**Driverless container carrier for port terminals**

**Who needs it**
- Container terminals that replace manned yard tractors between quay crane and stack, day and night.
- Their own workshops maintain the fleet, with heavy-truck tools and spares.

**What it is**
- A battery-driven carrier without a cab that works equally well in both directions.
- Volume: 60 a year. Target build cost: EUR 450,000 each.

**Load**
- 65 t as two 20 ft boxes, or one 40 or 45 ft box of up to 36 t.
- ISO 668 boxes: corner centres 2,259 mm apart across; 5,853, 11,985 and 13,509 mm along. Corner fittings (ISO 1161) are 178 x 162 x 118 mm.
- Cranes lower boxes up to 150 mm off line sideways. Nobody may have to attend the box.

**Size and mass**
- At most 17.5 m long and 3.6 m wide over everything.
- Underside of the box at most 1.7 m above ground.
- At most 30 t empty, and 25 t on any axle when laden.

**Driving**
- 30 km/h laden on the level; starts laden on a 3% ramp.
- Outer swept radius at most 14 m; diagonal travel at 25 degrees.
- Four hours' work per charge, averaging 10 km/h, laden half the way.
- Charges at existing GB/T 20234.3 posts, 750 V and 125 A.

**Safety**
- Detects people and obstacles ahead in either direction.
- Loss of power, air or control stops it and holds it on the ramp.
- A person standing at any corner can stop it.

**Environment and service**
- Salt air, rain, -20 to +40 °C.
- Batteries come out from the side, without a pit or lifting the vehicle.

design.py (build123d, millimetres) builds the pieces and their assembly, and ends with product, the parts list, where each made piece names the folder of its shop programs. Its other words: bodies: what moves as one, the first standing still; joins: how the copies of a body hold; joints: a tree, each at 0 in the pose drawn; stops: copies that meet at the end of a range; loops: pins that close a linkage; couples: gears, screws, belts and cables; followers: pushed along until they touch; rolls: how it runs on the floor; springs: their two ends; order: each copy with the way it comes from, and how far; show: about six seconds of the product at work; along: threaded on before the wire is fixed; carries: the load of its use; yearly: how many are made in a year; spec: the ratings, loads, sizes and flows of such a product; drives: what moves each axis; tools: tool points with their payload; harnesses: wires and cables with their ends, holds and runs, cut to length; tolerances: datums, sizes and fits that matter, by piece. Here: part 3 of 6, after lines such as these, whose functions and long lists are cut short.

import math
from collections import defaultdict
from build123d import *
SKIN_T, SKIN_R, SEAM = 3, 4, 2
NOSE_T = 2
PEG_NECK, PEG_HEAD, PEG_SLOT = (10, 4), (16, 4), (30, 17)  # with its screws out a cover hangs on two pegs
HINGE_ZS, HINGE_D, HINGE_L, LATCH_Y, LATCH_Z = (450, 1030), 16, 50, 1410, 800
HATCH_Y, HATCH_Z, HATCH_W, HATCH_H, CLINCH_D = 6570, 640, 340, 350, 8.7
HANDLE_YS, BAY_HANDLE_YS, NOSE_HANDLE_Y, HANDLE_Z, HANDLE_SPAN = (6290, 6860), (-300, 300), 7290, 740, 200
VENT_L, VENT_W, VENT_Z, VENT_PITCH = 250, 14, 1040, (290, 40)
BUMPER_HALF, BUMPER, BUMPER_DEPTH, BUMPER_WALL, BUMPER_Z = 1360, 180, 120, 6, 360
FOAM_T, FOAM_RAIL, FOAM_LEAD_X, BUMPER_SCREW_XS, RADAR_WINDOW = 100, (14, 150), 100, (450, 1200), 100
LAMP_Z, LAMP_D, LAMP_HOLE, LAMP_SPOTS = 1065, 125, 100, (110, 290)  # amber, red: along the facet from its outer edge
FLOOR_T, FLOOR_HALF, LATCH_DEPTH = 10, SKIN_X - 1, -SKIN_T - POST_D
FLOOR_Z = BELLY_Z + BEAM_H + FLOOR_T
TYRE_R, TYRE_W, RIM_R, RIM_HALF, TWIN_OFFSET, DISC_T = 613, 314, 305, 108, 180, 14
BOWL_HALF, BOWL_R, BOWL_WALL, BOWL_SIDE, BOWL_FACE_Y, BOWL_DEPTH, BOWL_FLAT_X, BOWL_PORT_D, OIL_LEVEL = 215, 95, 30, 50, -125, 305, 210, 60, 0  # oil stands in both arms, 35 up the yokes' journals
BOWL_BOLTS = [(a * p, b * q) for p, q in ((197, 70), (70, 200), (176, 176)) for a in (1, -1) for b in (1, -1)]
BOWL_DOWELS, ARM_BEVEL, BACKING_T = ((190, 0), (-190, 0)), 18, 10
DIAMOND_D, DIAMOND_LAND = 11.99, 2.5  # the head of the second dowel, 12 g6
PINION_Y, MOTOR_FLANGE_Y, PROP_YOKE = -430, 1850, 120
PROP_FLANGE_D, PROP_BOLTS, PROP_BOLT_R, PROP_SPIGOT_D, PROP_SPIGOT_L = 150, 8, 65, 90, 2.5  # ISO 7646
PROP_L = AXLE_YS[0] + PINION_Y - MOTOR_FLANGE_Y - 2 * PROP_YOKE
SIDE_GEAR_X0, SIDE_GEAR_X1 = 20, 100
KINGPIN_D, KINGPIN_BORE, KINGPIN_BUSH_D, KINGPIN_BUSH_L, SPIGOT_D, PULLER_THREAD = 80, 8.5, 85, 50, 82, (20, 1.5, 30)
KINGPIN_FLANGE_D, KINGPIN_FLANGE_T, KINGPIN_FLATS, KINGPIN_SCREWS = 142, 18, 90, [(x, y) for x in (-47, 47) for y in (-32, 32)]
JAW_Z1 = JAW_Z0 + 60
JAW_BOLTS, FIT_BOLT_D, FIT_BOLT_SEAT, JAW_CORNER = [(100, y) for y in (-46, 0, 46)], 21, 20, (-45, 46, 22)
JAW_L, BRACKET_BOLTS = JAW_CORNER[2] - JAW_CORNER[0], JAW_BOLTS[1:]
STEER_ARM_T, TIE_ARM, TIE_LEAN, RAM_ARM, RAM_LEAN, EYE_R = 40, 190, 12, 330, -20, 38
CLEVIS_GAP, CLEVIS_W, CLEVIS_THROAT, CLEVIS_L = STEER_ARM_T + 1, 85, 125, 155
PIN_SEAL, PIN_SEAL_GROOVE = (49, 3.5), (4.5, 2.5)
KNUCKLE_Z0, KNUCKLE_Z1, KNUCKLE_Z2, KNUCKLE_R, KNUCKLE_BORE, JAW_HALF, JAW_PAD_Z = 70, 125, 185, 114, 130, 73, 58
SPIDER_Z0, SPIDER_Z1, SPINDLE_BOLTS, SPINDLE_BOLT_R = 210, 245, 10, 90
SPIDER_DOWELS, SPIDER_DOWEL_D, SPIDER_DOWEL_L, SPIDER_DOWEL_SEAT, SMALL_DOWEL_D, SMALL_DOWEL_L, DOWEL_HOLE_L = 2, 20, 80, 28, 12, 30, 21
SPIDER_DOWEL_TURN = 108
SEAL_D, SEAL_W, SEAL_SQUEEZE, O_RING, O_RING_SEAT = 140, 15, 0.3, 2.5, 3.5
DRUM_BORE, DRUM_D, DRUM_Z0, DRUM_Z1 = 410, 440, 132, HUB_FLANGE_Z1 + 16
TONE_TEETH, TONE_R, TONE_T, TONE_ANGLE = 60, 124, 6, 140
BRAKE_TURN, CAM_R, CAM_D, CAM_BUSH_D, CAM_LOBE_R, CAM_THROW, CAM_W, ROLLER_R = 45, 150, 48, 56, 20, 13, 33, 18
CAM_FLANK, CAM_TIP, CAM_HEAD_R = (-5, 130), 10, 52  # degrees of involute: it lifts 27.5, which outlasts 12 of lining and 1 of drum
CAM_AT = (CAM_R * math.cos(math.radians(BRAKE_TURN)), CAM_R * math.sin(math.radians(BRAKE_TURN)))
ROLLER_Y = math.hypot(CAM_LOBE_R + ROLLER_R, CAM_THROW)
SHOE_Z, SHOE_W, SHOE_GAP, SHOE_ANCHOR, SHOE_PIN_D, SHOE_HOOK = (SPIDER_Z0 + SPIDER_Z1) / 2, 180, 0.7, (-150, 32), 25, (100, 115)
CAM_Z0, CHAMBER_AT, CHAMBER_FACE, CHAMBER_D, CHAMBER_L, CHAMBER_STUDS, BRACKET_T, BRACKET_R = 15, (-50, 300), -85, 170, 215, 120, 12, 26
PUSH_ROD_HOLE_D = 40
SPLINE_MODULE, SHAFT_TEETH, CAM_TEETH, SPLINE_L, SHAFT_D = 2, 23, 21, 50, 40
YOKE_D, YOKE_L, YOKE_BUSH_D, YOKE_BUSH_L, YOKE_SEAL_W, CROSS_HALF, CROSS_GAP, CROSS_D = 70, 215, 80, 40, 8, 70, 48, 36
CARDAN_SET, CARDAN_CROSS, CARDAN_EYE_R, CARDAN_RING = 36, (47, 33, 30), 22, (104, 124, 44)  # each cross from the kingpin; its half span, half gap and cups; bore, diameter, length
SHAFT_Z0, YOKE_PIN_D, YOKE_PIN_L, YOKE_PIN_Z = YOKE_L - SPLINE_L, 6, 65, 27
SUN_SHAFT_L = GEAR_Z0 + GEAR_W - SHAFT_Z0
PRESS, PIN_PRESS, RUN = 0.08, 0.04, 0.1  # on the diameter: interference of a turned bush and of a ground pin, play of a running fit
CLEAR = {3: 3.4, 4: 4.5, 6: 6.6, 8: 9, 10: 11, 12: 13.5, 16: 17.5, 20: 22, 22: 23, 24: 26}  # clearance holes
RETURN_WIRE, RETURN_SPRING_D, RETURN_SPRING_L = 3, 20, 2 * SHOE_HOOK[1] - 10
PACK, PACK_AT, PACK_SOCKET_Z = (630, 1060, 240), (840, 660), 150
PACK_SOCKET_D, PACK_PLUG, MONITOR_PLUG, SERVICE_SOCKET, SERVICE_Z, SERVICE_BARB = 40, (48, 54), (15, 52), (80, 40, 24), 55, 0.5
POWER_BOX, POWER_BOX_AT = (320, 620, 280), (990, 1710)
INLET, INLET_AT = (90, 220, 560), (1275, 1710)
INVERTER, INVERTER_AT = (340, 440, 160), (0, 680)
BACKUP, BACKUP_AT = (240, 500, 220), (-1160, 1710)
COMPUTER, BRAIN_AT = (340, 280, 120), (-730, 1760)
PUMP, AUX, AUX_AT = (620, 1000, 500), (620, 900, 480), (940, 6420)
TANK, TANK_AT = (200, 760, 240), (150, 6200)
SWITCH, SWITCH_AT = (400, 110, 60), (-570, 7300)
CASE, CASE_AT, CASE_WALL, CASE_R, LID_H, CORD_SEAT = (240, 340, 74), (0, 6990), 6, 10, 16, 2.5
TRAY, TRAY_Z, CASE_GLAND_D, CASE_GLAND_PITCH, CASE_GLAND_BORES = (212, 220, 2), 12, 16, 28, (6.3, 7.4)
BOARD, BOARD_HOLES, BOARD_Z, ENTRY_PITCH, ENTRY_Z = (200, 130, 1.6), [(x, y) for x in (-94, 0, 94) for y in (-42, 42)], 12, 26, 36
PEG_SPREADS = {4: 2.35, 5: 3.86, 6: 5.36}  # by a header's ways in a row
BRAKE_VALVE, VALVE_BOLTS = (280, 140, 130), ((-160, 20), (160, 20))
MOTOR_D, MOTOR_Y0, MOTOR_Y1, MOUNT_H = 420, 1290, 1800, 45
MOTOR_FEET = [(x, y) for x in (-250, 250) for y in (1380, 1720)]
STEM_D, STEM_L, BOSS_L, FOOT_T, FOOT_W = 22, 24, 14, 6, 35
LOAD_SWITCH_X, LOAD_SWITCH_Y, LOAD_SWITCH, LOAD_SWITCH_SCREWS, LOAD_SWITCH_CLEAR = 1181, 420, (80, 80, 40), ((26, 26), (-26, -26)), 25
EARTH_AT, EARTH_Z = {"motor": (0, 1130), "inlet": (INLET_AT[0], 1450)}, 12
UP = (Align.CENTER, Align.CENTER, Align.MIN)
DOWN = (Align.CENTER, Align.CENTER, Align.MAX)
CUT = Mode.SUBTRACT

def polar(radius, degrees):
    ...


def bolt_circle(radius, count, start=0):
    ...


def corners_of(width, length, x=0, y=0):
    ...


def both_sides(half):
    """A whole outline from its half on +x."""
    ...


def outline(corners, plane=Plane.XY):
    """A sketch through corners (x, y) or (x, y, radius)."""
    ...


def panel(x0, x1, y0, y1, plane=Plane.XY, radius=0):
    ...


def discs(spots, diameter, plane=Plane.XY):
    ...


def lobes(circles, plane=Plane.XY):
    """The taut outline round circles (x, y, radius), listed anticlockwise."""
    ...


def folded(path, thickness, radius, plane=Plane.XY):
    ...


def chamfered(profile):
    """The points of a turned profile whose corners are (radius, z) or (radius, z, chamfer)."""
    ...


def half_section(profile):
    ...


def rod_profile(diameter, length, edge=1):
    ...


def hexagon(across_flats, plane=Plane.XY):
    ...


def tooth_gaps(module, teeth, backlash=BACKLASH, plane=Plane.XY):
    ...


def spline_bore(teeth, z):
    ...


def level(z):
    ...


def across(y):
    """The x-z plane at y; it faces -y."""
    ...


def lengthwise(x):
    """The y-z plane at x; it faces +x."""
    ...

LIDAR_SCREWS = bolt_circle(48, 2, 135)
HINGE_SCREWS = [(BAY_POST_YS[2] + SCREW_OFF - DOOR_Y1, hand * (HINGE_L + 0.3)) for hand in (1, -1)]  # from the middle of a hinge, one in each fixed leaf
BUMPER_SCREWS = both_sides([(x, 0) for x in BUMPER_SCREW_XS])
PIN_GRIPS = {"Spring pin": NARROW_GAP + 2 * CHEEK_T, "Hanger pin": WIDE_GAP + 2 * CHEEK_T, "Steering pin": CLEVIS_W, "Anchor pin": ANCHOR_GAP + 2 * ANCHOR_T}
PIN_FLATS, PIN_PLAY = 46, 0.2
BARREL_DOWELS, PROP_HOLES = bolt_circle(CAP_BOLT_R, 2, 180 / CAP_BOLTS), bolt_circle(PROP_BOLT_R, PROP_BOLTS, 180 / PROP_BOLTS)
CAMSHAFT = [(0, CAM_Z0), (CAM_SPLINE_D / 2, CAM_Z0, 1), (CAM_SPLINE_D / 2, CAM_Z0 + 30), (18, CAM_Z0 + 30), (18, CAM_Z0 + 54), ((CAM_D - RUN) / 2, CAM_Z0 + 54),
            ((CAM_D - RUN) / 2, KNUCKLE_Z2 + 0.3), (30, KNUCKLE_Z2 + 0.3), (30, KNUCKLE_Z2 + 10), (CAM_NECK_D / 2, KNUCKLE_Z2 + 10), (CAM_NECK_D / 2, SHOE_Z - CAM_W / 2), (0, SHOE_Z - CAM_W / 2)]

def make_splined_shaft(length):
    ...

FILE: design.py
def make_sun_shaft():
    with BuildPart() as shaft:
        add(make_splined_shaft(SUN_SHAFT_L))
        extrude(discs([(0, 0)], 10, level(SUN_SHAFT_L)), -25, mode=CUT)
    return shaft.part


def make_fork():
    """A fork of the propeller shaft about its cross: eyes along x, stem along +z."""
    with BuildPart() as fork:
        extrude(lobes([(0, 0, 27), (16, 62, 8), (-16, 62, 8)], Plane.YZ), CROSS_HALF, both=True)
        extrude(outline(both_sides([(CROSS_GAP, -40), (CROSS_GAP, 52, 20)]), Plane.XZ), CROSS_HALF, both=True, mode=CUT)
        revolve(half_section([(0, -30), (CROSS_HALF + 2, -30, 12), (CROSS_HALF + 2, 70, 22), (0, 70)]), Axis.Z, mode=Mode.INTERSECT)
        Cylinder(CROSS_D / 2, 3 * CROSS_HALF, rotation=(0, 90, 0), mode=CUT)
    return fork.part


def make_cross(half, gap, cup):
    with BuildPart() as cross:
        Box(gap + 2, gap + 2, cup + 4)
        for turn in ((0, 90, 0), (90, 0, 0)):
            Cylinder((cup - RUN) / 2, 2 * half - 4, rotation=turn)
            Cylinder(cup / 2 + 1.5, 2 * gap - RUN, rotation=turn)
    return cross.part


def make_cardan_centre():
    """The centre yoke of a double joint: each of its crosses bends by half the steering angle, so the wheel turns evenly."""
    (_, gap, cup), (bore, diameter, length) = CARDAN_CROSS, CARDAN_RING
    with BuildPart() as centre:
        Cylinder(diameter / 2, length)
        Cylinder(bore / 2, length, mode=CUT)
        for hand in (1, -1):
            with BuildSketch(across(hand * gap)):
                SlotCenterToCenter(2 * CARDAN_SET, 2 * CARDAN_EYE_R, rotation=90)
            extrude(amount=-hand * (bore / 2 + 2 - gap))
        extrude(discs([(0, CARDAN_SET), (0, -CARDAN_SET)], cup, Plane.XZ), diameter, both=True, mode=CUT)
    return centre.part


def make_cardan_yoke():
    (half, gap, cup), z = CARDAN_CROSS, CARDAN_SET
    with BuildPart() as yoke:
        extrude(lobes([(0, z, CARDAN_EYE_R), (16, z + 44, 8), (-16, z + 44, 8)], Plane.YZ), half, both=True)
        extrude(outline(both_sides([(gap, 0), (gap, z + 32, 14)]), Plane.XZ), half, both=True, mode=CUT)
        revolve(half_section([(0, z - 24), (half + 2, z - 24, 10), (half + 2, z + 54, 14), (0, z + 54)]), Axis.Z, mode=Mode.INTERSECT)
        extrude(discs([(0, z)], cup, Plane.YZ), 2 * half, both=True, mode=CUT)
        revolve(half_section([(0, z + 42), ((YOKE_D - RUN) / 2, z + 42), ((YOKE_D - RUN) / 2, YOKE_L, 1), (0, YOKE_L)]), Axis.Z)
        extrude(spline_bore(SHAFT_TEETH, SHAFT_Z0), SPLINE_L, mode=CUT)
        extrude(discs([(0, SHAFT_Z0 + YOKE_PIN_Z)], YOKE_PIN_D, Plane.YZ), YOKE_D, both=True, mode=CUT)
    return yoke.part


def make_prop_flange():
    with BuildPart() as flange:
        add(make_fork())
        revolve(half_section([(0, 60), (45, 60), (45, PROP_YOKE - 12), (PROP_FLANGE_D / 2, PROP_YOKE - 12), (PROP_FLANGE_D / 2, PROP_YOKE), (0, PROP_YOKE)]), Axis.Z)
        extrude(discs(PROP_HOLES, 12.1, level(PROP_YOKE)), -12, mode=CUT)
        extrude(discs([(0, 0)], PROP_SPIGOT_D, level(PROP_YOKE)), -PROP_SPIGOT_L - 0.5, mode=CUT)
    return flange.part


def make_prop_tube():
    with BuildPart() as tube:
        add(make_fork())
        extrude(discs([(0, 0)], 90, level(60)), PROP_L - 210)
        extrude(hexagon(50, level(PROP_L - 150)), -240, mode=CUT)  # sliding spline
    return tube.part


def make_prop_slip():
    with BuildPart() as slip:
        add(make_fork())
        extrude(discs([(0, 0)], 76, level(60)), 30)
        extrude(hexagon(50 - RUN, level(90)), 240)
    return slip.part


def make_final_drive_carrier():
    """z runs from the axle's middle toward the motor."""
    face, nose = -BOWL_FACE_Y, -PINION_Y - 30
    with BuildPart() as carrier:
        extrude(panel(-BOWL_FLAT_X, BOWL_FLAT_X, -BOWL_HALF, BOWL_HALF, level(face), BOWL_R - 10), 20)
        revolve(half_section([(0, face + 20), (172, face + 20), (160, face + 70), (90, nose - 70), (90, nose, 8), (0, nose)]), Axis.Z)
        for x in (-130, 100):  # bearing pedestals
            extrude(lobes([(0, 0, 75), (70, face, 10), (-70, face, 10)], lengthwise(x)), 30)
        extrude(discs([(0, 0)], 330, lengthwise(-100)), 200, mode=CUT)
        extrude(discs([(0, 0)], 100, Plane.YZ), 140, both=True, mode=CUT)
        revolve(half_section([(0, 0), (50, 0), (50, 175), (30, 175), (30, nose), (0, nose)]), Axis.Z, mode=CUT)
        extrude(discs(BOWL_BOLTS, CLEAR[12], level(face)), 20, mode=CUT)
        extrude(discs(BOWL_DOWELS, SMALL_DOWEL_D + 0.05, level(face)), 20, mode=CUT)
    return carrier.part


def make_diamond_dowel():
    """Its head bears on two lands, toward +y and -y, and leaves the hole free along x."""
    half, radius = SMALL_DOWEL_L / 2, DIAMOND_D / 2
    with BuildPart() as dowel:
        revolve(half_section(rod_profile(DIAMOND_D, SMALL_DOWEL_L)), Axis.Z)
        extrude(outline(both_sides([(DIAMOND_LAND / 2, -radius), (radius - DIAMOND_LAND / 2, 0), (DIAMOND_LAND / 2, radius)])), SMALL_DOWEL_L, mode=Mode.INTERSECT)
        revolve(half_section([*rod_profile(SMALL_DOWEL_D + 0.02, half)[:2], ((SMALL_DOWEL_D + 0.02) / 2, half), (0, half)]), Axis.Z)
    return dowel.part


def make_crown_wheel():
    """The differential's case with the crown wheel, drawn to its pitch cone."""
    with BuildPart() as crown:
        revolve(half_section([(28, -130), (49.95, -130), (49.95, -99.9), (100, -99.9), (100, -70), (140, -70), (140, -31), (100, -22.4), (90, -22.4), (90, 70), (70, 99.9), (49.95, 99.9),
                              (49.95, 130), (28, 130), (28, SIDE_GEAR_X1 + 0.1), (40, SIDE_GEAR_X1 + 0.1), (40, SIDE_GEAR_X0 - 0.1), (10, SIDE_GEAR_X0 - 0.1),
                              (10, 0.1 - SIDE_GEAR_X0), (40, 0.1 - SIDE_GEAR_X0), (40, -SIDE_GEAR_X1 - 0.1), (28, -SIDE_GEAR_X1 - 0.1)]), Axis.Z)
    return crown.part


def make_side_gear():
    with BuildPart() as gear:
        extrude(discs([(0, 0)], 80 - RUN, level(SIDE_GEAR_X0)), SIDE_GEAR_X1 - SIDE_GEAR_X0)
        extrude(spline_bore(SHAFT_TEETH, SIDE_GEAR_X1 - SPLINE_L), SPLINE_L, mode=CUT)
    return gear.part


def make_drive_pinion():
    end = -PINION_Y
    with BuildPart() as pinion:
        revolve(half_section([(0, 100), (21.6, 100), (30.3, 140), (30.3, 150), (36, 150), (36, 174.9), (29.95, 174.9), (29.95, end - 29.9), (50, end - 29.9), (50, end - 18), (PROP_FLANGE_D / 2, end - 18),
                              (PROP_FLANGE_D / 2, end), (0, end)]), Axis.Z)
        extrude(discs([(0, 0)], PROP_SPIGOT_D - 0.04, level(end)), PROP_SPIGOT_L)
        extrude(discs(PROP_HOLES, 12, level(end)), -18, mode=CUT)
    return pinion.part


# ======== S-cam drum brakes; x points to the cam
def cam_lobes(plane=Plane.XY):
    """An S of two involutes, each in three arcs. They unwind from a circle of radius CAM_THROW, which is the cam's arm at every state of wear."""
    start, (first, last) = 90 - math.degrees(math.atan2(CAM_THROW, CAM_LOBE_R + ROLLER_R)), CAM_FLANK
    turns = [first + (last - first) * k / 6 for k in range(7)]
    lobe = [Vector(CAM_LOBE_R + CAM_THROW * math.radians(turn), CAM_THROW).rotate(Axis.Z, start + turn) for turn in turns]
    heel = lobe[-1] - polar(CAM_TIP, start + last)
    with BuildSketch() as sketch:
        with BuildLine():
            for hand in (1, -1):
                arcs = [ThreePointArc(*(p * hand for p in lobe[k:k + 3])) for k in (0, 2, 4)]
                Line(lobe[-1] * hand, heel * hand)
                TangentArc(lobe[0] * hand, heel * -hand, tangent=-(arcs[0] % 0))  # the roller's pocket
        make_face()
        fillet([sketch.vertices().sort_by_distance(corner * hand)[0] for corner in (lobe[-1], heel) for hand in (1, -1)], 3)
    return plane * sketch.sketch


def make_brake_spider():
    x, y = SHOE_ANCHOR
    sensor = polar(TONE_R, TONE_ANGLE)
    with BuildPart() as spider:
        extrude(lobes([(0, 0, 110), (*sensor, 20), (x, y, 28), (x, -y, 28)]), SPIDER_Z1 - SPIDER_Z0)
        for spots, diameter in (([(0, 0)], SEAL_D + 2), (bolt_circle(SPINDLE_BOLT_R, SPINDLE_BOLTS, 18), CLEAR[16]), ([(x, y), (x, -y)], SHOE_PIN_D), ([sensor], 16),
                                (bolt_circle(SPINDLE_BOLT_R, SPIDER_DOWELS, SPIDER_DOWEL_TURN), SPIDER_DOWEL_D), ([(CAM_R, 0)], 2 * CAM_HEAD_R + 4)):
            extrude(discs(spots, diameter), SPIDER_Z1, mode=CUT)
    return spider.part


def make_brake_shoe():
    """A lined shoe with two webs, its roller and the pin for the return spring."""
    lining, web_z = DRUM_BORE / 2 - SHOE_GAP, (SPIDER_Z1 - SPIDER_Z0) / 2 + 0.3
    with BuildPart() as shoe:
        revolve(panel(186, lining, -SHOE_W / 2, SHOE_W / 2, Plane.XZ.rotated((0, 0, 30))), Axis.Z, 120)
        for z in (web_z, -web_z - 10):
            revolve(panel(140, 187, z, z + 10, Plane.XZ.rotated((0, 0, 16))), Axis.Z, 148)
            extrude(discs([SHOE_ANCHOR], 54, level(z)), 10)
            extrude(discs([(CAM_R, ROLLER_Y)], 2 * ROLLER_R - 4, level(z)), 10)
        extrude(discs([(CAM_R, ROLLER_Y)], 2 * ROLLER_R), web_z, both=True)
        extrude(discs([SHOE_HOOK], 10), 57, both=True)
        for z in (57, -60):  # heads keep the spring on
            extrude(discs([SHOE_HOOK], 18, level(z)), 3)
        extrude(discs([SHOE_ANCHOR], SHOE_PIN_D + 0.2), SHOE_W, both=True, mode=CUT)
    return shoe.part


def make_brake_camshaft():
    with BuildPart() as shaft:
        revolve(half_section(CAMSHAFT), Axis.Z)
        extrude(cam_lobes(level(SHOE_Z)), CAM_W / 2, both=True)
        extrude(tooth_gaps(SPLINE_MODULE, CAM_TEETH, 0.1, level(CAM_Z0)), 30, mode=CUT)
        extrude(discs([(0, 0)], 10, level(CAM_Z0)), 25, mode=CUT)
    return shaft.part


def make_return_spring():
    with BuildPart() as spring:
        revolve(panel(RETURN_SPRING_D / 2 - RETURN_WIRE, RETURN_SPRING_D / 2, 0, RETURN_SPRING_L, Plane.XZ), Axis.Z)
    return spring.part


def make_slack_adjuster():
    """An offset lever on the camshaft's spline; it points along +y."""
    z, arm = CHAMBER_AT[0], CHAMBER_AT[1] - CAM_AT[1]
    with BuildPart() as lever:
        extrude(discs([(0, 0)], 76, level(CAM_Z0)), 30)
        extrude(discs([(0, 0)], 62, level(CAM_Z0)), KNUCKLE_Z0 - 1 - CAM_Z0)
        extrude(outline([(20, CAM_Z0), (80, CAM_Z0), (arm - 50, z - 7), (arm + 16, z - 7), (arm + 16, z + 7), (arm - 30, z + 7), (90, CAM_Z0 + 30), (20, CAM_Z0 + 30)], Plane.YZ), 16, both=True)
        extrude(Rot(0, 0, BRAKE_TURN) * spline_bore(CAM_TEETH, CAM_Z0), 30, mode=CUT)
        extrude(discs([(0, 0)], CAM_D + 1, level(CAM_Z0 + 30)), KNUCKLE_Z0, mode=CUT)
        with BuildSketch(level(z)):
            with Locations((0, arm)):
                SlotCenterToCenter(8, 12 + RUN, rotation=90)
        extrude(amount=8, both=True, mode=CUT)
    return lever.part


def make_chamber_bracket():
    """It lies on the upper jaw, x outward and z up, under the kingpin's flange, two of whose screws stand on the line of the chamber's thrust."""
    (x, z), (bolt_x, bolt_y) = CHAMBER_AT, JAW_BOLTS[-1]
    height, half = z - JAW_Z1, CHAMBER_STUDS / 2 + 22
    with BuildPart() as bracket:
        extrude(folded([(CHAMBER_FACE, height + 40), (CHAMBER_FACE, 0), (bolt_y + 26, 0)], BRACKET_T, BRACKET_R, lengthwise(x - half)), 2 * half)
        extrude(panel(0, bolt_x + 26, CHAMBER_FACE + BRACKET_T + BRACKET_R + 2, bolt_y + 26), BRACKET_T)
        extrude(outline([(x - half, -20), (-JAW_L, bolt_y + 26), (x - half, bolt_y + 26)]), BRACKET_T, mode=CUT)
        extrude(discs([(0, 0)], SPIGOT_D + 1), BRACKET_T, mode=CUT)
        extrude(discs(BRACKET_BOLTS, CLEAR[20]), BRACKET_T, mode=CUT)
        extrude(discs(KINGPIN_SCREWS, CLEAR[16]), BRACKET_T, mode=CUT)
        extrude(discs([(x, height)], PUSH_ROD_HOLE_D, across(CHAMBER_FACE)), -BRACKET_T, mode=CUT)
        extrude(discs([(x + hand * CHAMBER_STUDS / 2, height) for hand in (1, -1)], CLEAR[16], across(CHAMBER_FACE)), -BRACKET_T, mode=CUT)
    return bracket.part


def make_brake_chamber():
    """Service and spring chamber behind z = 0; the rod leaves along +z."""
    band, can = CHAMBER_D / 2, CHAMBER_D / 2 - 8
    with BuildPart() as chamber:
        revolve(half_section([(8, 0), (can, 0, 6), (can, -55), (band, -55), (band, -72), (60, -80), (60, -105), (band, -113), (band, -130), (can, -130), (can, -CHAMBER_L, 25),
                              (0, -CHAMBER_L), (0, -68), (60, -68), (60, -6), (8, -6)]), Axis.Z)
        extrude(discs(both_sides([(CHAMBER_STUDS / 2, 0)]), 16), 30)
        extrude(discs(both_sides([(18, -92)]), 22, Plane.XZ), band)  # air ports
    return chamber.part


def make_push_rod():
    pin = CAM_AT[0] - CHAMBER_FACE
    with BuildPart() as rod:
        revolve(half_section([(0, -68), (59.9, -68), (59.9, -63), (7.95, -63), (7.95, pin - 40), (0, pin - 40)]), Axis.Z)
        extrude(panel(-14, 14, -12, 12, level(pin - 42)), 56)  # clevis
        extrude(panel(-7.5, 7.5, -12, 12, level(pin - 28)), 56, mode=CUT)
        extrude(discs([(0, pin)], 12, Plane.YZ), 14, both=True, mode=CUT)
    return rod.part


def make_clevis_pin():
    with BuildPart() as pin:
        revolve(half_section([(0, -18), (6, -18, 1), (6, 14), (9, 14), (9, 17), (0, 17)]), Axis.Z)
    return pin.part


# ======== Equipment in the bays
X, Y, Z = Vector(1, 0, 0), Vector(0, 1, 0), Vector(0, 0, 1)
OUTBOARD = slice(2, None)  # of a unit's four feet


def feet(size, x=0, y=0):
    return corners_of(size[0] + 40, size[1] - 60, x, y)


def socket_row(names, middle, out, step, diameter):
    """Sockets, glands or ports side by side on a face: name -> foot, way out, diameter."""
    names = names.split()
    return {name: (Vector(middle) + step * (k - (len(names) - 1) / 2), out, diameter) for k, name in enumerate(names)}


SOCKETS = {
    "Battery pack": (socket_row("cool_a cool_b", (PACK[0] / 2, 0, PACK_SOCKET_Z), X, Y * 500, 26) | socket_row("bms_a bms_b", (PACK[0] / 2, 0, PACK_SOCKET_Z), X, Y * 300, 12)
                     | socket_row("minus plus", (PACK[0] / 2, 0, PACK_SOCKET_Z), X, Y * 100, PACK_SOCKET_D)),
    "Power box": (socket_row("drive_n drive_p tie_n tie_p pump aux", (-POWER_BOX[0] / 2, 70, 200), -X, Y * 70, 32)
                  | socket_row("string_p string_n", (POWER_BOX[0] / 2, -200, 200), X, Y * 70, 32) | socket_row("bms", (POWER_BOX[0] / 2, -235, 110), X, Y, 18)
                  | socket_row("drive safety backup brain end", (-POWER_BOX[0] / 2, 40, 80), -X, Y * 80, 18) | socket_row("switch", (-POWER_BOX[0] / 2, 250, 80), -X, Y, 18)
                  | socket_row("charge_n charge_p", (0, 0, POWER_BOX[2]), Z, Y * 80, 32) | socket_row("charge_signal", (60, 0, POWER_BOX[2]), Z, Y, 18)),
    "Charging inlet": (socket_row("minus plus", (-INLET[0] / 2, 0, 480), -X, Y * 80, 32) | socket_row("signal", (-INLET[0] / 2, 0, 430), -X, Y, 18)
                       | socket_row("earth", (0, -INLET[1] / 2, 90), -Y, X, 20)),
    "Inverter": (socket_row("control minus plus", (INVERTER[0] / 2, 0, 100), X, Y * 90, 28) | socket_row("resolver u v w cool_a", (0, INVERTER[1] / 2, 100), Y, X * 60, 28)
                 | socket_row("cool_b", (0, -INVERTER[1] / 2, 100), -Y, X, 28)),
    "Motor stator": (socket_row("resolver u v w cool_a", (0, MOTOR_Y0, -60), -Y, X * 60, 28) | socket_row("cool_b", (0, MOTOR_Y1 - 80, MOTOR_D / 2), Z, X, 28)
                     | socket_row("earth", (0, MOTOR_Y0, -160), -Y, X, 20)),
    "Backup battery": socket_row("lead", (0, 170, BACKUP[2]), Z, Y, 24),
    "Driving computer": socket_row("supply front rear can load", (0, -COMPUTER[1] / 2, 50), -Y, X * 40, 12),
    "Hydraulic unit": socket_row("a1 b1 a2 b2", (-PUMP[0] / 2, 200, 400), -X, Y * 50, 26) | socket_row("power control", (-PUMP[0] / 2, 200, 290), -X, Y * 120, 20),
    "Air compressor": socket_row("front rear power control", (AUX[0] / 2, 200, 400), X, Y * 60, 20),
    "Battery chiller": (socket_row("power control", (AUX[0] / 2, 260, 290), X, Y * 60, 20)
                        | socket_row("front_feed front_back drive_feed drive_back rear_feed rear_back", (AUX[0] / 2, 220, 400), X, Y * 45, 26)),
    "Air tank": socket_row("inlet outlet", (0, 0, TANK[2] - 2), Z, Y * 480, 24),
    "Brake valve": (socket_row("r2_speed r2_park r2_service control l2_service l2_park l2_speed", (0, -BRAKE_VALVE[1] / 2, -80), -Y, -X * 40, 18)
                    | socket_row("r1_speed r1_park r1_service air l1_service l1_park l1_speed", (0, BRAKE_VALVE[1] / 2, -80), Y, -X * 40, 18)),
    "Sensor switch": socket_row("l_lidar l_near l_camera l_gnss camera aerial", (0, 25, SWITCH[2]), Z, X * 60, 12) | socket_row("r_lidar r_near r_camera r_gnss supply uplink", (0, -25, SWITCH[2]), Z, X * 60, 12),
}
INTERLOCKED, ENABLES = "+24V GND CANH CANL INTERLOCK_OUT INTERLOCK_BACK".split(), "ENABLE_A ENABLE_B"
END_SOCKETS = {  # job: edge of the board, place in the row, nets by pin
    "supply": (-1, -3, "VIN GND"), "link": (-1, -2, f"CANH_1 CANL_1 A_IN A_OUT B_IN B_OUT {ENABLES}"), "brake": (-1, -1, f"+24V_BRAKE GND CANH_2 CANL_2 {ENABLES}"),
    "angle 1": (-1, 0, "+5V GND ANGLE_1A ANGLE_1B"), "angle 2": (-1, 1, "+5V GND ANGLE_2A ANGLE_2B"),
    "aux": (-1, 2, "+24V_AUX GND CANH_4 CANL_4"), "pump": (-1, 3, f"+24V_STEER GND CANH_3 CANL_3 {ENABLES}"),
    "l_corner": (1, -3, "+24V_LEFT AMBER_L +24V_LEFT RED +24V_LEFT BEACON A_IN A_1 B_IN B_1"), "radar": (1, -1, "+24V_RADAR GND CANH_4 CANL_4"),
    "edge": (1, 1, "A_2 A_OUT B_2 B_OUT"), "r_corner": (1, 3, "+24V_RIGHT AMBER_R +24V_RIGHT RED +24V_RIGHT BEACON A_1 A_2 B_1 B_2")}
SAFETY_SOCKETS = {
    "supply": (-1, -3, "VIN GND"), "rear link": (-1, -2, f"CANH_1 CANL_1 A_FEED A_MID B_FEED B_MID {ENABLES}"), "front link": (-1, -1, f"CANH_2 CANL_2 A_MID A_END B_MID B_END {ENABLES}"),
    "rear power": (-1, 0, "CANH_3 CANL_3 ENABLE_A GND ENABLE_B GND"), "front power": (-1, 1, "CANH_3 CANL_3 ENABLE_A GND ENABLE_B GND"), "computer": (-1, 2, "CANH_4 CANL_4"),
    "load": (-1, 3, "+24V_LOAD GND LOAD_1 +24V_LOAD GND LOAD_2")}
SINGLE_ROW = {"angle 1": 4, "angle 2": 4, "edge": 5, "computer": 2, "load": 6}  # ways; the rest have two rows, so a plug fits only sockets with its own order of pins
LID_SCREWS, TRAY_SCREWS = corners_of(CASE[0] - 2 * CASE_R, CASE[1] - 2 * CASE_R), corners_of(TRAY[0] - 20, TRAY[1] - 20)
CASE_ENTRIES = [(edge, slot) for edge in (-1, 1) for slot in range(-3, 4)]
BAY_FLOOR_TAPS = [(hand * x, hand * y) for hand in (1, -1) for size, at in ((POWER_BOX, POWER_BOX_AT), (INLET, INLET_AT), (INVERTER, INVERTER_AT), (BACKUP, BACKUP_AT))
                  for x, y in feet(size, *at)]
BAY_FLOOR_TAPS += [spot for x, y in feet(PACK, *PACK_AT)[OUTBOARD] for spot in corners_of(2 * x, 2 * y)]
BAY_FLOOR_TAPS += [(-x, -y) for x, y in feet(COMPUTER, *BRAIN_AT)] + feet(CASE, *BRAIN_AT)
BAY_FLOOR_TAPS += [(hand * x, hand * y) for hand in (1, -1) for x, y in (*MOTOR_FEET, *EARTH_AT.values())]
END_FLOOR_TAPS = [*feet(PUMP, *AUX_AT), *feet(AUX, -AUX_AT[0], AUX_AT[1]), *both_sides(feet(TANK, *TANK_AT)), *feet(SWITCH, *SWITCH_AT), *feet(CASE, *CASE_AT)]


def make_sockets(name):
    with BuildPart() as sockets:
        for foot, out, diameter in SOCKETS[name].values():
            extrude(discs([(0, 0)], diameter, Plane(foot - out * 2, z_dir=out)), BOSS_L + 2)
    return sockets.part


def make_foot_plate(size):
    with BuildPart() as plate:
        with BuildSketch():
            RectangleRounded(size[0] + 2 * FOOT_W, size[1], 8)
            with Locations(*feet(size)):
                Circle(CLEAR[10] / 2, mode=CUT)
        extrude(amount=FOOT_T)
    return plate.part


def make_sealed_unit(name, size, ribs=0):
    """A case with a lid's flange, its feet and its sockets."""
    width, length, height = size
    with BuildPart() as unit:
        add(make_foot_plate(size))
        extrude(panel(-width / 2, width / 2, -length / 2, length / 2, radius=12), height)
        extrude(panel(-width / 2 - 4, width / 2 + 4, -length / 2 - 4, length / 2 + 4, level(height - 26), 16), 8)
        if ribs:
            with BuildSketch(level(height)):
                with GridLocations(0, length / (ribs + 1), 1, ribs):
                    Rectangle(width - 60, length / (3 * ribs))
            extrude(amount=8)
        add(make_sockets(name))
    return unit.part


def make_service_socket():
    """The shroud that a service plug goes over, with a catch for it at each end."""
    width, height, depth = SERVICE_SOCKET
    with BuildPart() as shroud:
        Box(*SERVICE_SOCKET, align=UP)
        extrude(outline(both_sides([(width / 2 + SERVICE_BARB, 4), (width / 2 + SERVICE_BARB, 5), (width / 2, 8)]), Plane.XZ), height / 4, both=True)
    return shroud.part


def make_battery_pack():
    with BuildPart() as pack:
        add(make_sealed_unit("Battery pack", PACK, 5))
        with Locations(lengthwise(PACK[0] / 2) * Pos(0, SERVICE_Z)):
            add(make_service_socket())
    return pack.part


def make_service_plug():
    """It holds the pack's fuse; pulled, it first opens the interlock loop and then parts the cells into two halves of 77 V."""
    width, height, depth = SERVICE_SOCKET
    with BuildPart() as plug:
        Box(width + 4, height + 4, depth + 8, align=UP)
        add(make_service_socket(), mode=CUT)
        extrude(folded(both_sides([(width / 2, depth + 8), (width / 2, depth + 36)]), 6, 6, Plane.XZ), 6, both=True)  # handle
    return plug.part


def make_screw_plug(socket_d, diameter, length):
    """A round plug whose coupling nut screws onto its socket; the socket's mouth lies at z = 0."""
    nut = 2 - BOSS_L
    with BuildPart() as plug:
        revolve(half_section([(0, 0), (socket_d / 2, 0), (socket_d / 2, nut), (diameter / 2, nut), (diameter / 2, 10, 1), (0.4 * diameter, 10), (0.4 * diameter, nut + length, 2),
                              (0, nut + length)]), Axis.Z)
    return plug.part


def make_charging_inlet():
    face = lengthwise(INLET[0] / 2)
    with BuildPart() as inlet:
        add(make_sealed_unit("Charging inlet", INLET))
        extrude(discs([(0, 460)], 90, face), 40)  # GB/T 20234.3
        extrude(discs([(0, 460)], 66, face.offset(10)), 30, mode=CUT)
        extrude(discs(both_sides([(17, 460)]), 25, face), 36)
    return inlet.part


def make_hydraulic_unit():
    x, y, top = PUMP[0] / 2, PUMP[1] / 2, PUMP[2]
    with BuildPart() as unit:
        add(make_foot_plate(PUMP))
        extrude(panel(0, x, -y, y, radius=20), top - 40)  # tank
        extrude(discs([(x / 2, 300), (x / 2, -300)], 90), top)  # filter and filler
        extrude(discs([(-x / 2, 130)], 250, across(20)), y - 20)  # motor
        extrude(panel(-x, 0, 20, 330, radius=5), top - 50)  # pump, inverter and valve block
        extrude(discs([(-x / 2, y0) for y0 in (140, 250)], 60), top + 40)  # proportional valves
        extrude(discs([(-x / 4, 60), (-3 * x / 4, 60)], 40), top + 20)  # safety valves
        with Locations((-x / 2, 415, 0)):  # accumulator
            Cylinder(75, top - 80, align=UP)
        with Locations((-x / 2, 415, top - 80)):
            Sphere(74)
        add(make_sockets("Hydraulic unit"))
    return unit.part


def make_air_compressor():
    x, y, top = AUX[0] / 2, AUX[1] / 2, AUX[2]
    with BuildPart() as unit:
        add(make_foot_plate(AUX))
        extrude(discs([(-80, 135)], 260, across(0)), y - 30)  # motor
        extrude(panel(-220, 60, 0, 300, radius=30), 270)  # crankcase
        for k in range(6):  # finned cylinders
            extrude(discs([(-80, 75), (-80, 225)], 140 - 40 * (k % 2 == 0), level(270 + 25 * k)), 25)
        extrude(discs([(200, -200)], 150), top - 60)  # dryer
        extrude(panel(120, x, 60, 340, radius=10), top - 30)  # inverter and protection valve
        add(make_sockets("Air compressor"))
    return unit.part


def make_battery_chiller():
    with BuildPart() as unit:
        add(make_sealed_unit("Battery chiller", AUX))
        fans = [(0, hand * AUX[1] / 4) for hand in (1, -1)]
        extrude(discs(fans, 400, level(AUX[2])), 60)  # fan shrouds over the radiator
        extrude(discs(fans, 380, level(AUX[2] + 10)), 50, mode=CUT)
        extrude(discs(fans, 120, level(AUX[2])), 55)
        for hand in (1, -1):  # air intakes
            with BuildSketch(across(hand * AUX[1] / 2)):
                with Locations((0, AUX[2] / 2)):
                    with GridLocations(0, VENT_PITCH[1], 1, 10):
                        Rectangle(AUX[0] - 60, 30)
            extrude(amount=20, both=True, mode=CUT)
    return unit.part


def make_air_tank():
    radius, half = 105, 450
    middle = (0, 0, TANK[2] - radius)
    with BuildPart() as tank:
        add(make_foot_plate(TANK))
        for hand in (1, -1):
            extrude(panel(-70, 70, hand * 180, hand * 220), middle[2])  # saddles
        revolve(outline([(0, -half), (radius, -half, radius / 2), (radius, half, radius / 2), (0, half)], Plane(middle)), Axis(middle, Y))
        add(make_sockets("Air tank"))
    return tank.part


def make_brake_valve():
    width, length, height = BRAKE_VALVE
    with BuildPart() as valve:
        extrude(panel(-width / 2, width / 2, -length / 2, length / 2, radius=8), -height)
        extrude(panel(-175, 175, -10, 50, radius=8), -FOOT_T)
        extrude(discs(VALVE_BOLTS, CLEAR[10]), -FOOT_T, mode=CUT)
        add(make_sockets("Brake valve"))
    return valve.part


def make_motor_stator():
    foot_z = FLOOR_Z + MOUNT_H - TYRE_R
    with BuildPart() as stator:
        revolve(outline(chamfered([(0, MOTOR_Y0), (MOTOR_D / 2, MOTOR_Y0, 20), (MOTOR_D / 2, MOTOR_Y1, 30), (30, MOTOR_Y1), (30, MOTOR_Y1 - 80), (125, MOTOR_Y1 - 80),
                                   (125, MOTOR_Y0 + 100), (30, MOTOR_Y0 + 100), (30, MOTOR_Y0 + 40), (0, MOTOR_Y0 + 40)])), Axis.Y)
        for _, y in MOTOR_FEET[:2]:
            extrude(outline(both_sides([(285, foot_z), (285, foot_z + 20), (200, foot_z + 20), (140, foot_z + 85)]), across(y)), 35, both=True)
        extrude(discs(MOTOR_FEET, CLEAR[10], level(foot_z)), 20, mode=CUT)
        add(make_sockets("Motor stator"))
    return stator.part


def make_motor_rotor():
    end = MOTOR_FLANGE_Y
    with BuildPart() as rotor:
        revolve(outline([(0, MOTOR_Y0 + 42), (29.95, MOTOR_Y0 + 42), (29.95, MOTOR_Y0 + 100.1), (124, MOTOR_Y0 + 100.1), (124, MOTOR_Y1 - 80.1), (29.95, MOTOR_Y1 - 80.1),
                         (29.95, MOTOR_Y1 + 5), (50, MOTOR_Y1 + 5), (50, end - 18), (PROP_FLANGE_D / 2, end - 18), (PROP_FLANGE_D / 2, end), (0, end)]), Axis.Y)
        extrude(discs([(0, 0)], PROP_SPIGOT_D - 0.04, across(end)), -PROP_SPIGOT_L)
        extrude(discs(PROP_HOLES, 12, across(end)), 18, mode=CUT)
    return rotor.part


def make_motor_mount():
    with BuildPart() as mount:
        revolve(half_section([(0, -FLOOR_T - 2), (5, -FLOOR_T - 2), (5, 0), (35, 0), (35, MOUNT_H), (5, MOUNT_H), (5, MOUNT_H - 18), (0, MOUNT_H - 18)]), Axis.Z)
    return mount.part


def case_room(inset, z):
    """The plan of a board case so far inside its walls; the lid's screws stay outside it."""
    with BuildSketch() as room:
        Rectangle(CASE[0] - 2 * inset, CASE[1] - 2 * inset)
        with Locations(*LID_SCREWS):
            Circle(CASE_R + 2 + inset / 2, mode=CUT)
    return level(z) * room.sketch


def make_board_case():
    width, length, height = CASE
    with BuildPart() as case:
        add(make_foot_plate(CASE))
        extrude(panel(-width / 2, width / 2, -length / 2, length / 2, radius=CASE_R), height)
        extrude(case_room(CASE_WALL, CASE_WALL), height, mode=CUT)
        extrude(discs(TRAY_SCREWS, 14), TRAY_Z)
        extrude(discs(TRAY_SCREWS, 6, level(TRAY_Z)), -10, mode=CUT)
        extrude(discs(LID_SCREWS, 6, level(height)), -18, mode=CUT)
        extrude(discs({(slot * CASE_GLAND_PITCH, ENTRY_Z) for _, slot in CASE_ENTRIES}, CASE_GLAND_D, Plane.XZ), length, both=True, mode=CUT)
    return case.part


def make_board_tray():
    with BuildPart() as tray:
        with BuildSketch():
            RectangleRounded(*TRAY[:2], 5)
        extrude(amount=TRAY[2])
        extrude(discs(TRAY_SCREWS, CLEAR[6]), TRAY[2], mode=CUT)
        extrude(discs(BOARD_HOLES, 4.2), TRAY[2], mode=CUT)
    return tray.part


def make_board_cover():
    width, length, _ = CASE
    with BuildPart() as cover:
        extrude(panel(-width / 2, width / 2, -length / 2, length / 2, radius=CASE_R), LID_H)
        fillet(cover.edges().group_by(Axis.Z)[-1], 3)
        extrude(case_room(CASE_WALL, 0), LID_H - 4, mode=CUT)
        extrude(case_room(1.5, 0) - case_room(CASE_WALL - 1.5, 0), CORD_SEAT, mode=CUT)
        extrude(discs(LID_SCREWS, CLEAR[6]), LID_H, mode=CUT)
    return cover.part


def make_lid_gasket():
    with BuildPart() as gasket:
        extrude(case_room(2, CORD_SEAT) - case_room(CASE_WALL - 2, CORD_SEAT), -3)
    return gasket.part


def make_blanking_plug():
    with BuildPart() as blank:
        extrude(hexagon(19), 5)
        Cylinder(CASE_GLAND_D / 2, CASE_WALL, align=DOWN)
    return blank.part


def make_case_gland(bore):
    """Drawn tightened on its cable."""
    with BuildPart() as gland:
        add(make_blanking_plug())
        revolve(outline([(0, 0), (CASE_GLAND_D / 2, 0), (CASE_GLAND_D / 2, 20, 3), (0, 20)], Plane.XZ), Axis.Z)
        extrude(hexagon(19, level(8)), 7)
        Cylinder(bore / 2, 40, mode=CUT)
    return gland.part


def header_grid(job, nets):
    """Rows of a socket, and ways in each."""
    return (1, SINGLE_ROW[job]) if job in SINGLE_ROW else (2, len(nets.split()) // 2)


def make_board(sockets):
    with BuildPart() as board:
        Box(*BOARD, align=UP)
        extrude(discs(BOARD_HOLES, 3.2), BOARD[2], mode=CUT)
        for job, (edge, slot, nets) in sockets.items():  # pegs of the Micro-Fit 3.0 headers
            spread = PEG_SPREADS.get(header_grid(job, nets)[1], 0)
            extrude(discs({(slot * ENTRY_PITCH + hand * spread, edge * (BOARD[1] / 2 - 4.6)) for hand in (1, -1)}, 3), BOARD[2], mode=CUT)
    return board.part


def make_safety_board():
    return make_board(SAFETY_SOCKETS)


def make_end_board():
    return make_board(END_SOCKETS)


# ======== Lamps, sensors and fittings
def make_stem_unit(shape):
    """A round unit on a threaded stem M22 x 1.5 that goes through a panel at z = 0."""
    with BuildPart() as unit:
        revolve(outline([(0, -STEM_L), (STEM_D / 2, -STEM_L), (STEM_D / 2, 0), *shape], Plane.XZ), Axis.Z)
    return unit.part


def make_cable_gland():
    with BuildPart() as gland:
        extrude(hexagon(27), 10)
        Cylinder(STEM_D / 2, 10, align=DOWN)
        Cylinder(7, 20, mode=CUT)
    return gland.part

def make_grommet():
    with BuildPart() as grommet:
        revolve(panel(4, STEM_D / 2 + 0.8, -2, BUMPER_WALL + 2, Plane.XZ), Axis.Z)
        revolve(panel(STEM_D / 2, STEM_D, 0, BUMPER_WALL, Plane.XZ), Axis.Z, mode=CUT)
    return grommet.part


def make_edge_clip():
    with BuildPart() as clip:
        with BuildSketch():
            with Locations((-6, 0)):
                RectangleRounded(24, BRACKET_T + 4, 1.5)
            with Locations((-18, 0)):
                Rectangle(20, BRACKET_T, mode=CUT)
            Circle(2.6, mode=CUT)
        extrude(amount=8, both=True)
    return clip.part


def make_gnss_antenna():
    return make_stem_unit([(22, 0), (22, 45), (48, 55), (48, 125, 40), (0, 125)])


def make_beacon():
    return make_stem_unit([(36, 0), (36, 60), (42, 64), (42, 160, 36), (0, 160)])


def make_stop_button():
    return make_stem_unit([(30, 0), (30, 3), (14, 3), (14, 18), (20, 20), (20, 34, 8), (0, 34)])


def make_camera():
    with BuildPart() as camera:
        add(make_stem_unit([(16, 0), (16, 34, 4), (0, 34)]))
        extrude(panel(-36, 36, -27, 27, radius=14), 24)
    return camera.part


def make_radar():
    with BuildPart() as radar:
        add(make_stem_unit([(20, 0), (20, 4), (0, 4)]))
        extrude(panel(-30, 30, -40, 40, radius=8), 12)
    return radar.part


def make_aerial():
    with BuildPart() as aerial:
        add(make_stem_unit([(20, 0), (20, 4), (0, 4)]))
        extrude(panel(-32, 32, -60, 60, radius=8), 36)
        extrude(discs([(0, 20)], 18, Plane.XZ), 270)
    return aerial.part


def make_lamp():
    with BuildPart() as lamp:
        revolve(outline([(0, -40), (12, -40), (12, -25), (LAMP_HOLE / 2 - 2, -25), (LAMP_HOLE / 2 + 0.8, -NOSE_T), (LAMP_HOLE / 2, -NOSE_T), (LAMP_HOLE / 2, 0), (LAMP_D / 2, 0), (LAMP_D / 2, 8),
                         (LAMP_D / 2 - 8, 8), (LAMP_D / 2 - 14, 24, 14), (0, 26)], Plane.XZ), Axis.Z)
    return lamp.part


def make_lidar():
    with BuildPart() as lidar:
        revolve(half_section([(0, 0), (58, 0), (58, 30), (54, 30), (54, 78), (58, 78), (58, 100, 6), (0, 100)]), Axis.Z)
        extrude(discs([(0, 16)], 12, Plane.YZ), -58 - BOSS_L)
        extrude(discs(LIDAR_SCREWS, 6), 16, mode=CUT)
    return lidar.part


def make_near_lidar():
    with BuildPart() as lidar:
        revolve(outline([(0, 0), (0, -110), (41, -110, 40), (41, -10), (56, -10), (56, 0)], Plane.XZ), Axis.Z)
        extrude(discs([(0, -30)], 12, Plane.YZ), -41 - BOSS_L)
        extrude(discs(LIDAR_SCREWS, CLEAR[6]), -10, mode=CUT)
    return lidar.part


def make_load_switch():
    with BuildPart() as switch:
        Box(*LOAD_SWITCH, align=UP)
        fillet(switch.edges().filter_by(Axis.Z), 5)
        Cylinder(6, BOSS_L, align=DOWN)
        with Locations(*[(x, y, LOAD_SWITCH[2]) for x, y in LOAD_SWITCH_SCREWS]):
            CounterBoreHole(CLEAR[6] / 2, 5.5, LOAD_SWITCH[2] / 2)
    return switch.part


def make_radar_window():
    with BuildPart() as window:
        extrude(outline(both_sides([(RADAR_WINDOW / 2, 0), (RADAR_WINDOW / 2 + FOAM_T, FOAM_T)])), RADAR_WINDOW / 2, both=True)
    return window.part


def make_bumper_edge():
    """The cushion of the contact bumper, ahead of bar and radar: it opens both stop loops within 15 mm, and gives 45 more."""
    depth, height = FOAM_RAIL
    with BuildPart() as edge:
        extrude(outline([(0, -BUMPER / 2), (FOAM_T, -BUMPER / 2, 15), (FOAM_T, BUMPER / 2, 15), (0, BUMPER / 2)], Plane.YZ), BUMPER_HALF, both=True)
        extrude(panel(0, depth, -height / 2, height / 2, Plane.YZ), BUMPER_HALF - depth, both=True, mode=CUT)
        add(make_radar_window(), mode=CUT)
    return edge.part


def make_bumper_rail():
    depth, height = FOAM_RAIL
    with BuildPart() as rail:
        extrude(panel(0, depth, -height / 2, height / 2, Plane.YZ), BUMPER_HALF - depth, both=True)
        extrude(discs(BUMPER_SCREWS, 10, Plane.XZ), -depth, mode=CUT)
        add(make_radar_window(), mode=CUT)
    return rail.part


def make_handle():
    with BuildPart() as handle:
        with BuildLine(Plane.YZ):
            FilletPolyline(*both_sides([(HANDLE_SPAN / 2, 0), (HANDLE_SPAN / 2, 36)]), radius=18)
        sweep(discs([(0, HANDLE_SPAN / 2)], 18))
        extrude(discs([(0, hand * HANDLE_SPAN / 2) for hand in (1, -1)], 8), 15, mode=CUT)
    return handle.part


def make_hinge_leaf(hand):
    """Half a hinge about z; its leaf lies along y, on the face x = -HINGE_D / 2."""
    with BuildPart() as leaf:
        Cylinder(HINGE_D / 2, HINGE_L)
        extrude(panel(-HINGE_D / 2 - SKIN_T * (hand > 0), -4, hand * 3, hand * 40), HINGE_L / 2, both=True)
    return leaf.part


def make_door_hinge():
    with BuildPart() as hinge:
        add(make_hinge_leaf(-1))
        Cylinder(4.1, HINGE_L, mode=CUT)
    return hinge.part


def make_post_hinge():
    with BuildPart() as hinge:
        with Locations(*[(0, 0, z) for _, z in HINGE_SCREWS]):
            add(make_hinge_leaf(1))
        Cylinder(4, 2 * HINGE_L)
        extrude(discs(HINGE_SCREWS, CLEAR[8], Plane.YZ), -HINGE_D, mode=CUT)
    return hinge.part


def make_latch_body():
    with BuildPart() as body:
        revolve(half_section([(5, -STEM_L), (STEM_D / 2, -STEM_L), (STEM_D / 2, 0), (22, 0), (22, 6, 2), (5, 6)]), Axis.Z)
    return body.part


def make_latch_spindle():
    with BuildPart() as spindle:
        revolve(half_section([(0, LATCH_DEPTH), (9, LATCH_DEPTH), (9, -STEM_L - 0.2), (4.9, -STEM_L - 0.2), (4.9, 6.2), (12, 6.2), (12, 20), (0, 20)]), Axis.Z)
        extrude(panel(-40, 40, -8, 8, level(20), 7), 12)  # handle
        extrude(panel(-4.5, 4.5, -4.5, 4.5, level(LATCH_DEPTH)), -4)
        extrude(discs([(0, 0)], 6, level(LATCH_DEPTH - 4)), 12, mode=CUT)
    return spindle.part


def make_latch_cam():
    with BuildPart() as cam:
        extrude(panel(-62, 12, -12, 12, radius=5), -4)
        Box(9, 9, 4, align=DOWN, mode=CUT)
    return cam.part


# ======== Screws and nuts
HEXAGONS = {8: (13, 5.3), 10: (16, 6.4), 12: (18, 7.5), 16: (24, 10), 20: (30, 12.5)}  # across flats, head height
CAP_HEADS = {6: 10, 10: 16, 12: 18, 16: 24}


def make_bolt(d, length):
    with BuildPart() as bolt:
        extrude(hexagon(HEXAGONS[d][0]), HEXAGONS[d][1])
        Cylinder(d / 2, length, align=DOWN)
    return bolt.part


def make_washer_bolt():
    with BuildPart() as bolt:
        Cylinder(27, 4, align=UP)
        extrude(hexagon(16), 10.4)
        Cylinder(5, 18, align=DOWN)
    return bolt.part


def make_cap_screw(d, length):
    with BuildPart() as screw:
        Cylinder(CAP_HEADS[d] / 2, d, align=UP)
        Cylinder(d / 2, length, align=DOWN)
        extrude(hexagon(round(0.85 * d), level(d)), -0.55 * d, mode=CUT)
    return screw.part


def make_button_screw(d, length, head_d, head_h):
    with BuildPart() as screw:
        revolve(outline([(0, -length), (d / 2, -length), (d / 2, 0), (head_d / 2, 0), (head_d / 2, head_h, 0.8 * head_h), (0, head_h)], Plane.XZ), Axis.Z)
        extrude(hexagon(0.6 * d, level(head_h)), -0.6 * head_h, mode=CUT)
    return screw.part


def make_nut(d, across_flats, height):
    with BuildPart() as nut:
        extrude(hexagon(across_flats), height)
        Cylinder(d / 2, height, align=UP, mode=CUT)
    return nut.part


def make_grease_nipple():
    with BuildPart() as nipple:
        revolve(half_section([(0, -11), (5, -11), (5, 0), (2.5, 5), (2.5, 8), (3.25, 9), (3.25, 12, 1), (0, 12)]), Axis.Z)
        extrude(hexagon(11), 4)
    return nipple.part


def make_relief_valve():
    with BuildPart() as valve:
        revolve(half_section([(0, -10), (5, -10, 0.5), (5, 0), (4, 0), (4, 10, 1), (0, 10)]), Axis.Z)
        extrude(hexagon(11), 6)
    return valve.part


def make_set_screw():
    with BuildPart() as screw:
        revolve(half_section([(0, -10), (2.5, -10, 0.6), (2.5, 0), (0, 0)]), Axis.Z)
        extrude(hexagon(2.5), -3, mode=CUT)
    return screw.part


def make_breather():
    with BuildPart() as breather:
        revolve(half_section([(0, -12), (5, -12), (5, 14), (9, 14), (9, 26, 2), (0, 26)]), Axis.Z)
        extrude(hexagon(14), 6)
    return breather.part


def make_fit_bolt():
    with BuildPart() as bolt:
        add(make_bolt(20, 85))
        Cylinder(FIT_BOLT_D / 2, 57.5, align=DOWN)
    return bolt.part


def make_earth_stud():
    with BuildPart() as stud:
        revolve(half_section([(0, -FLOOR_T), (5, -FLOOR_T), (5, 0), (4, 0), (4, EARTH_Z + 14), (0, EARTH_Z + 14)]), Axis.Z)
        extrude(hexagon(19), EARTH_Z)
        extrude(hexagon(13, level(EARTH_Z + 3)), 8)  # lock nut over the cable's lug
    return stud.part


def make_clinch_nut():
    with BuildPart() as nut:
        revolve(half_section([(3, -0.9), (CLINCH_D / 2, -0.9), (CLINCH_D / 2, 0), (5.5, 0), (5.5, 4), (3, 4)]), Axis.Z)
    return nut.part


def make_cover_peg():
    (neck, neck_l), (head, head_h) = PEG_NECK, PEG_HEAD
    with BuildPart() as peg:
        revolve(half_section([(0, -11), (4, -11), (4, 0), (neck / 2, 0), (neck / 2, neck_l), (head / 2, neck_l), (head / 2, neck_l + head_h, 1), (0, neck_l + head_h)]), Axis.Z)
        extrude(panel(-head, head, -1, 1, level(neck_l + head_h)), -2, mode=CUT)
    return peg.part


def make_drain_plug():
    with BuildPart() as plug:
        Cylinder(10, 14, align=DOWN)
        extrude(hexagon(10), -7, mode=CUT)
    return plug.part


def make_hub_drain_plug():
    with BuildPart() as plug:
        Cylinder(10, 14, align=DOWN)
        Cylinder(12.5, 4, align=UP)
        extrude(hexagon(10, level(4)), -7.5, mode=CUT)
    return plug.part


def make_standoff():
    with BuildPart() as standoff:
        revolve(panel(1.5, 2.1, 0, BOARD_Z, Plane.XZ), Axis.Z)
    return standoff.part


# ======== Where each copy stands, in the order of assembly
# Screws in tapped steel and iron go in with threadlocker; on the axles, bolts are class 10.9 and cap screws 12.9.
PLACES, BODIES = defaultdict(list), defaultdict(list, frame=[])
JOINS, JOINTS, LOOPS, STOPS, COUPLES, FOLLOWERS, SPRINGS, DRIVES, WHEELS, ORDER = ([] for _ in range(10))
ENDS = {"front": Rot(0, 0, 180), "rear": Location()}
OTHER = {"front": "rear", "rear": "front"}
AXLE_NUMBERS = {"front": (2, 1), "rear": (3, 4)}  # inner, outer
HALF_TURN, FLIP, ALONG_X, ALONG_Y = Rot(0, 0, 180), Rot(180, 0, 0), Plane.YZ.location, Rot(-90, 0, 0)
UNITS = {end: {} for end in ENDS}  # the electric copies of each end, by their job


def point(at, *xyz):
    return [round(v, 9) for v in (at * Pos(*(xyz or (0, 0, 0)))).position]


def heading(at, way):
    return [round(v, 11) for v in (at * Pos(way)).position - at.position]


def place_of(name):
    piece, _, number = name.rpartition("-")
    return PLACES[piece][int(number) - 1]


def place(piece, at, body="frame"):
    PLACES[piece].append(at)
    BODIES[body].append(f"{piece}-{len(PLACES[piece])}")
    return BODIES[body][-1]


def step(steps, names, at, way, travel, then=()):
    """then: further moves, in the vehicle's axes, that lead on out of the frame."""
    moves = {"path": [heading(at, way * travel), *then]} if then else {"from": heading(at, way), "travel": travel}
    steps.append({"put": list(names), **moves})


def fit(steps, piece, at, way=Z, travel=200, body="frame", then=(), **joins):
    """Places a copy, or several alike, that comes from way in its own axes; joins: the kind, and the copies it is joined to."""
    places = at if isinstance(at, list) else [at]
    names = [place(piece, one, body) for one in places]
    step(steps, names, places[0], way, travel, then)
    JOINS.extend([name, other, kind] for name in names for kind, others in joins.items() for other in others)
    return names if isinstance(at, list) else names[0]


def screws(steps, piece, at, spots, body="frame", travel=80, then=()):
    return fit(steps, piece, [at * Pos(*spot) for spot in spots], Z, travel, body, then)


def fit_group(steps, name, inner, at, way, travel, then=()):
    steps.append({"group": name, "steps": inner})
    step(steps, ["@" + name], at, way, travel, then)


def nearest(piece, at):
    return f"{piece}-{1 + min(range(len(PLACES[piece])), key=lambda k: (PLACES[piece][k].position - at.position).length)}"


def pinned(steps, piece, at, fork, body="frame", then=()):
    """A pin centred on at, its head toward +z and its neck pressed into the fork, and its lock nut."""
    half = PIN_GRIPS[piece] / 2
    head = at * Pos(0, 0, half)
    fit(steps, piece, head, Z, 2 * half + 40, body, press=[nearest(fork, head)])
    fit(steps, "Pin nut", at * Pos(0, 0, -half - PIN_PLAY) * FLIP, Z, 35, body, then)


def seal_clevis(steps, at, body):
    """An O-ring in each cheek bears on the steering arm, and keeps spray from its bush."""
    for flip in (Location(), FLIP):
        fit(steps, "Pin seal", at * flip * Pos(0, 0, (STEER_ARM_T + CLEVIS_GAP) / 4 + PIN_SEAL_GROOVE[1] / 2), -Z, 10, body, [heading(at, X * -100)])


def joint(name, on, at, axis=Z, kind="hinge", **more):
    JOINTS.append({"name": name, "type": kind, "on": on, "moves": name, "at": point(at), "axis": heading(at, axis), **more})
    return name


def loop(first, second, at, axis=Z, **more):
    LOOPS.append({"between": [first, second], "at": point(at), "axis": heading(at, axis), **more})


def couple(follows, drive, ratio, between, **more):
    COUPLES.append({"follows": follows, "drive": drive, "ratio": ratio, "between": between, **more})


def side_of(at):
    return 1 if at.position.X > 0 else -1
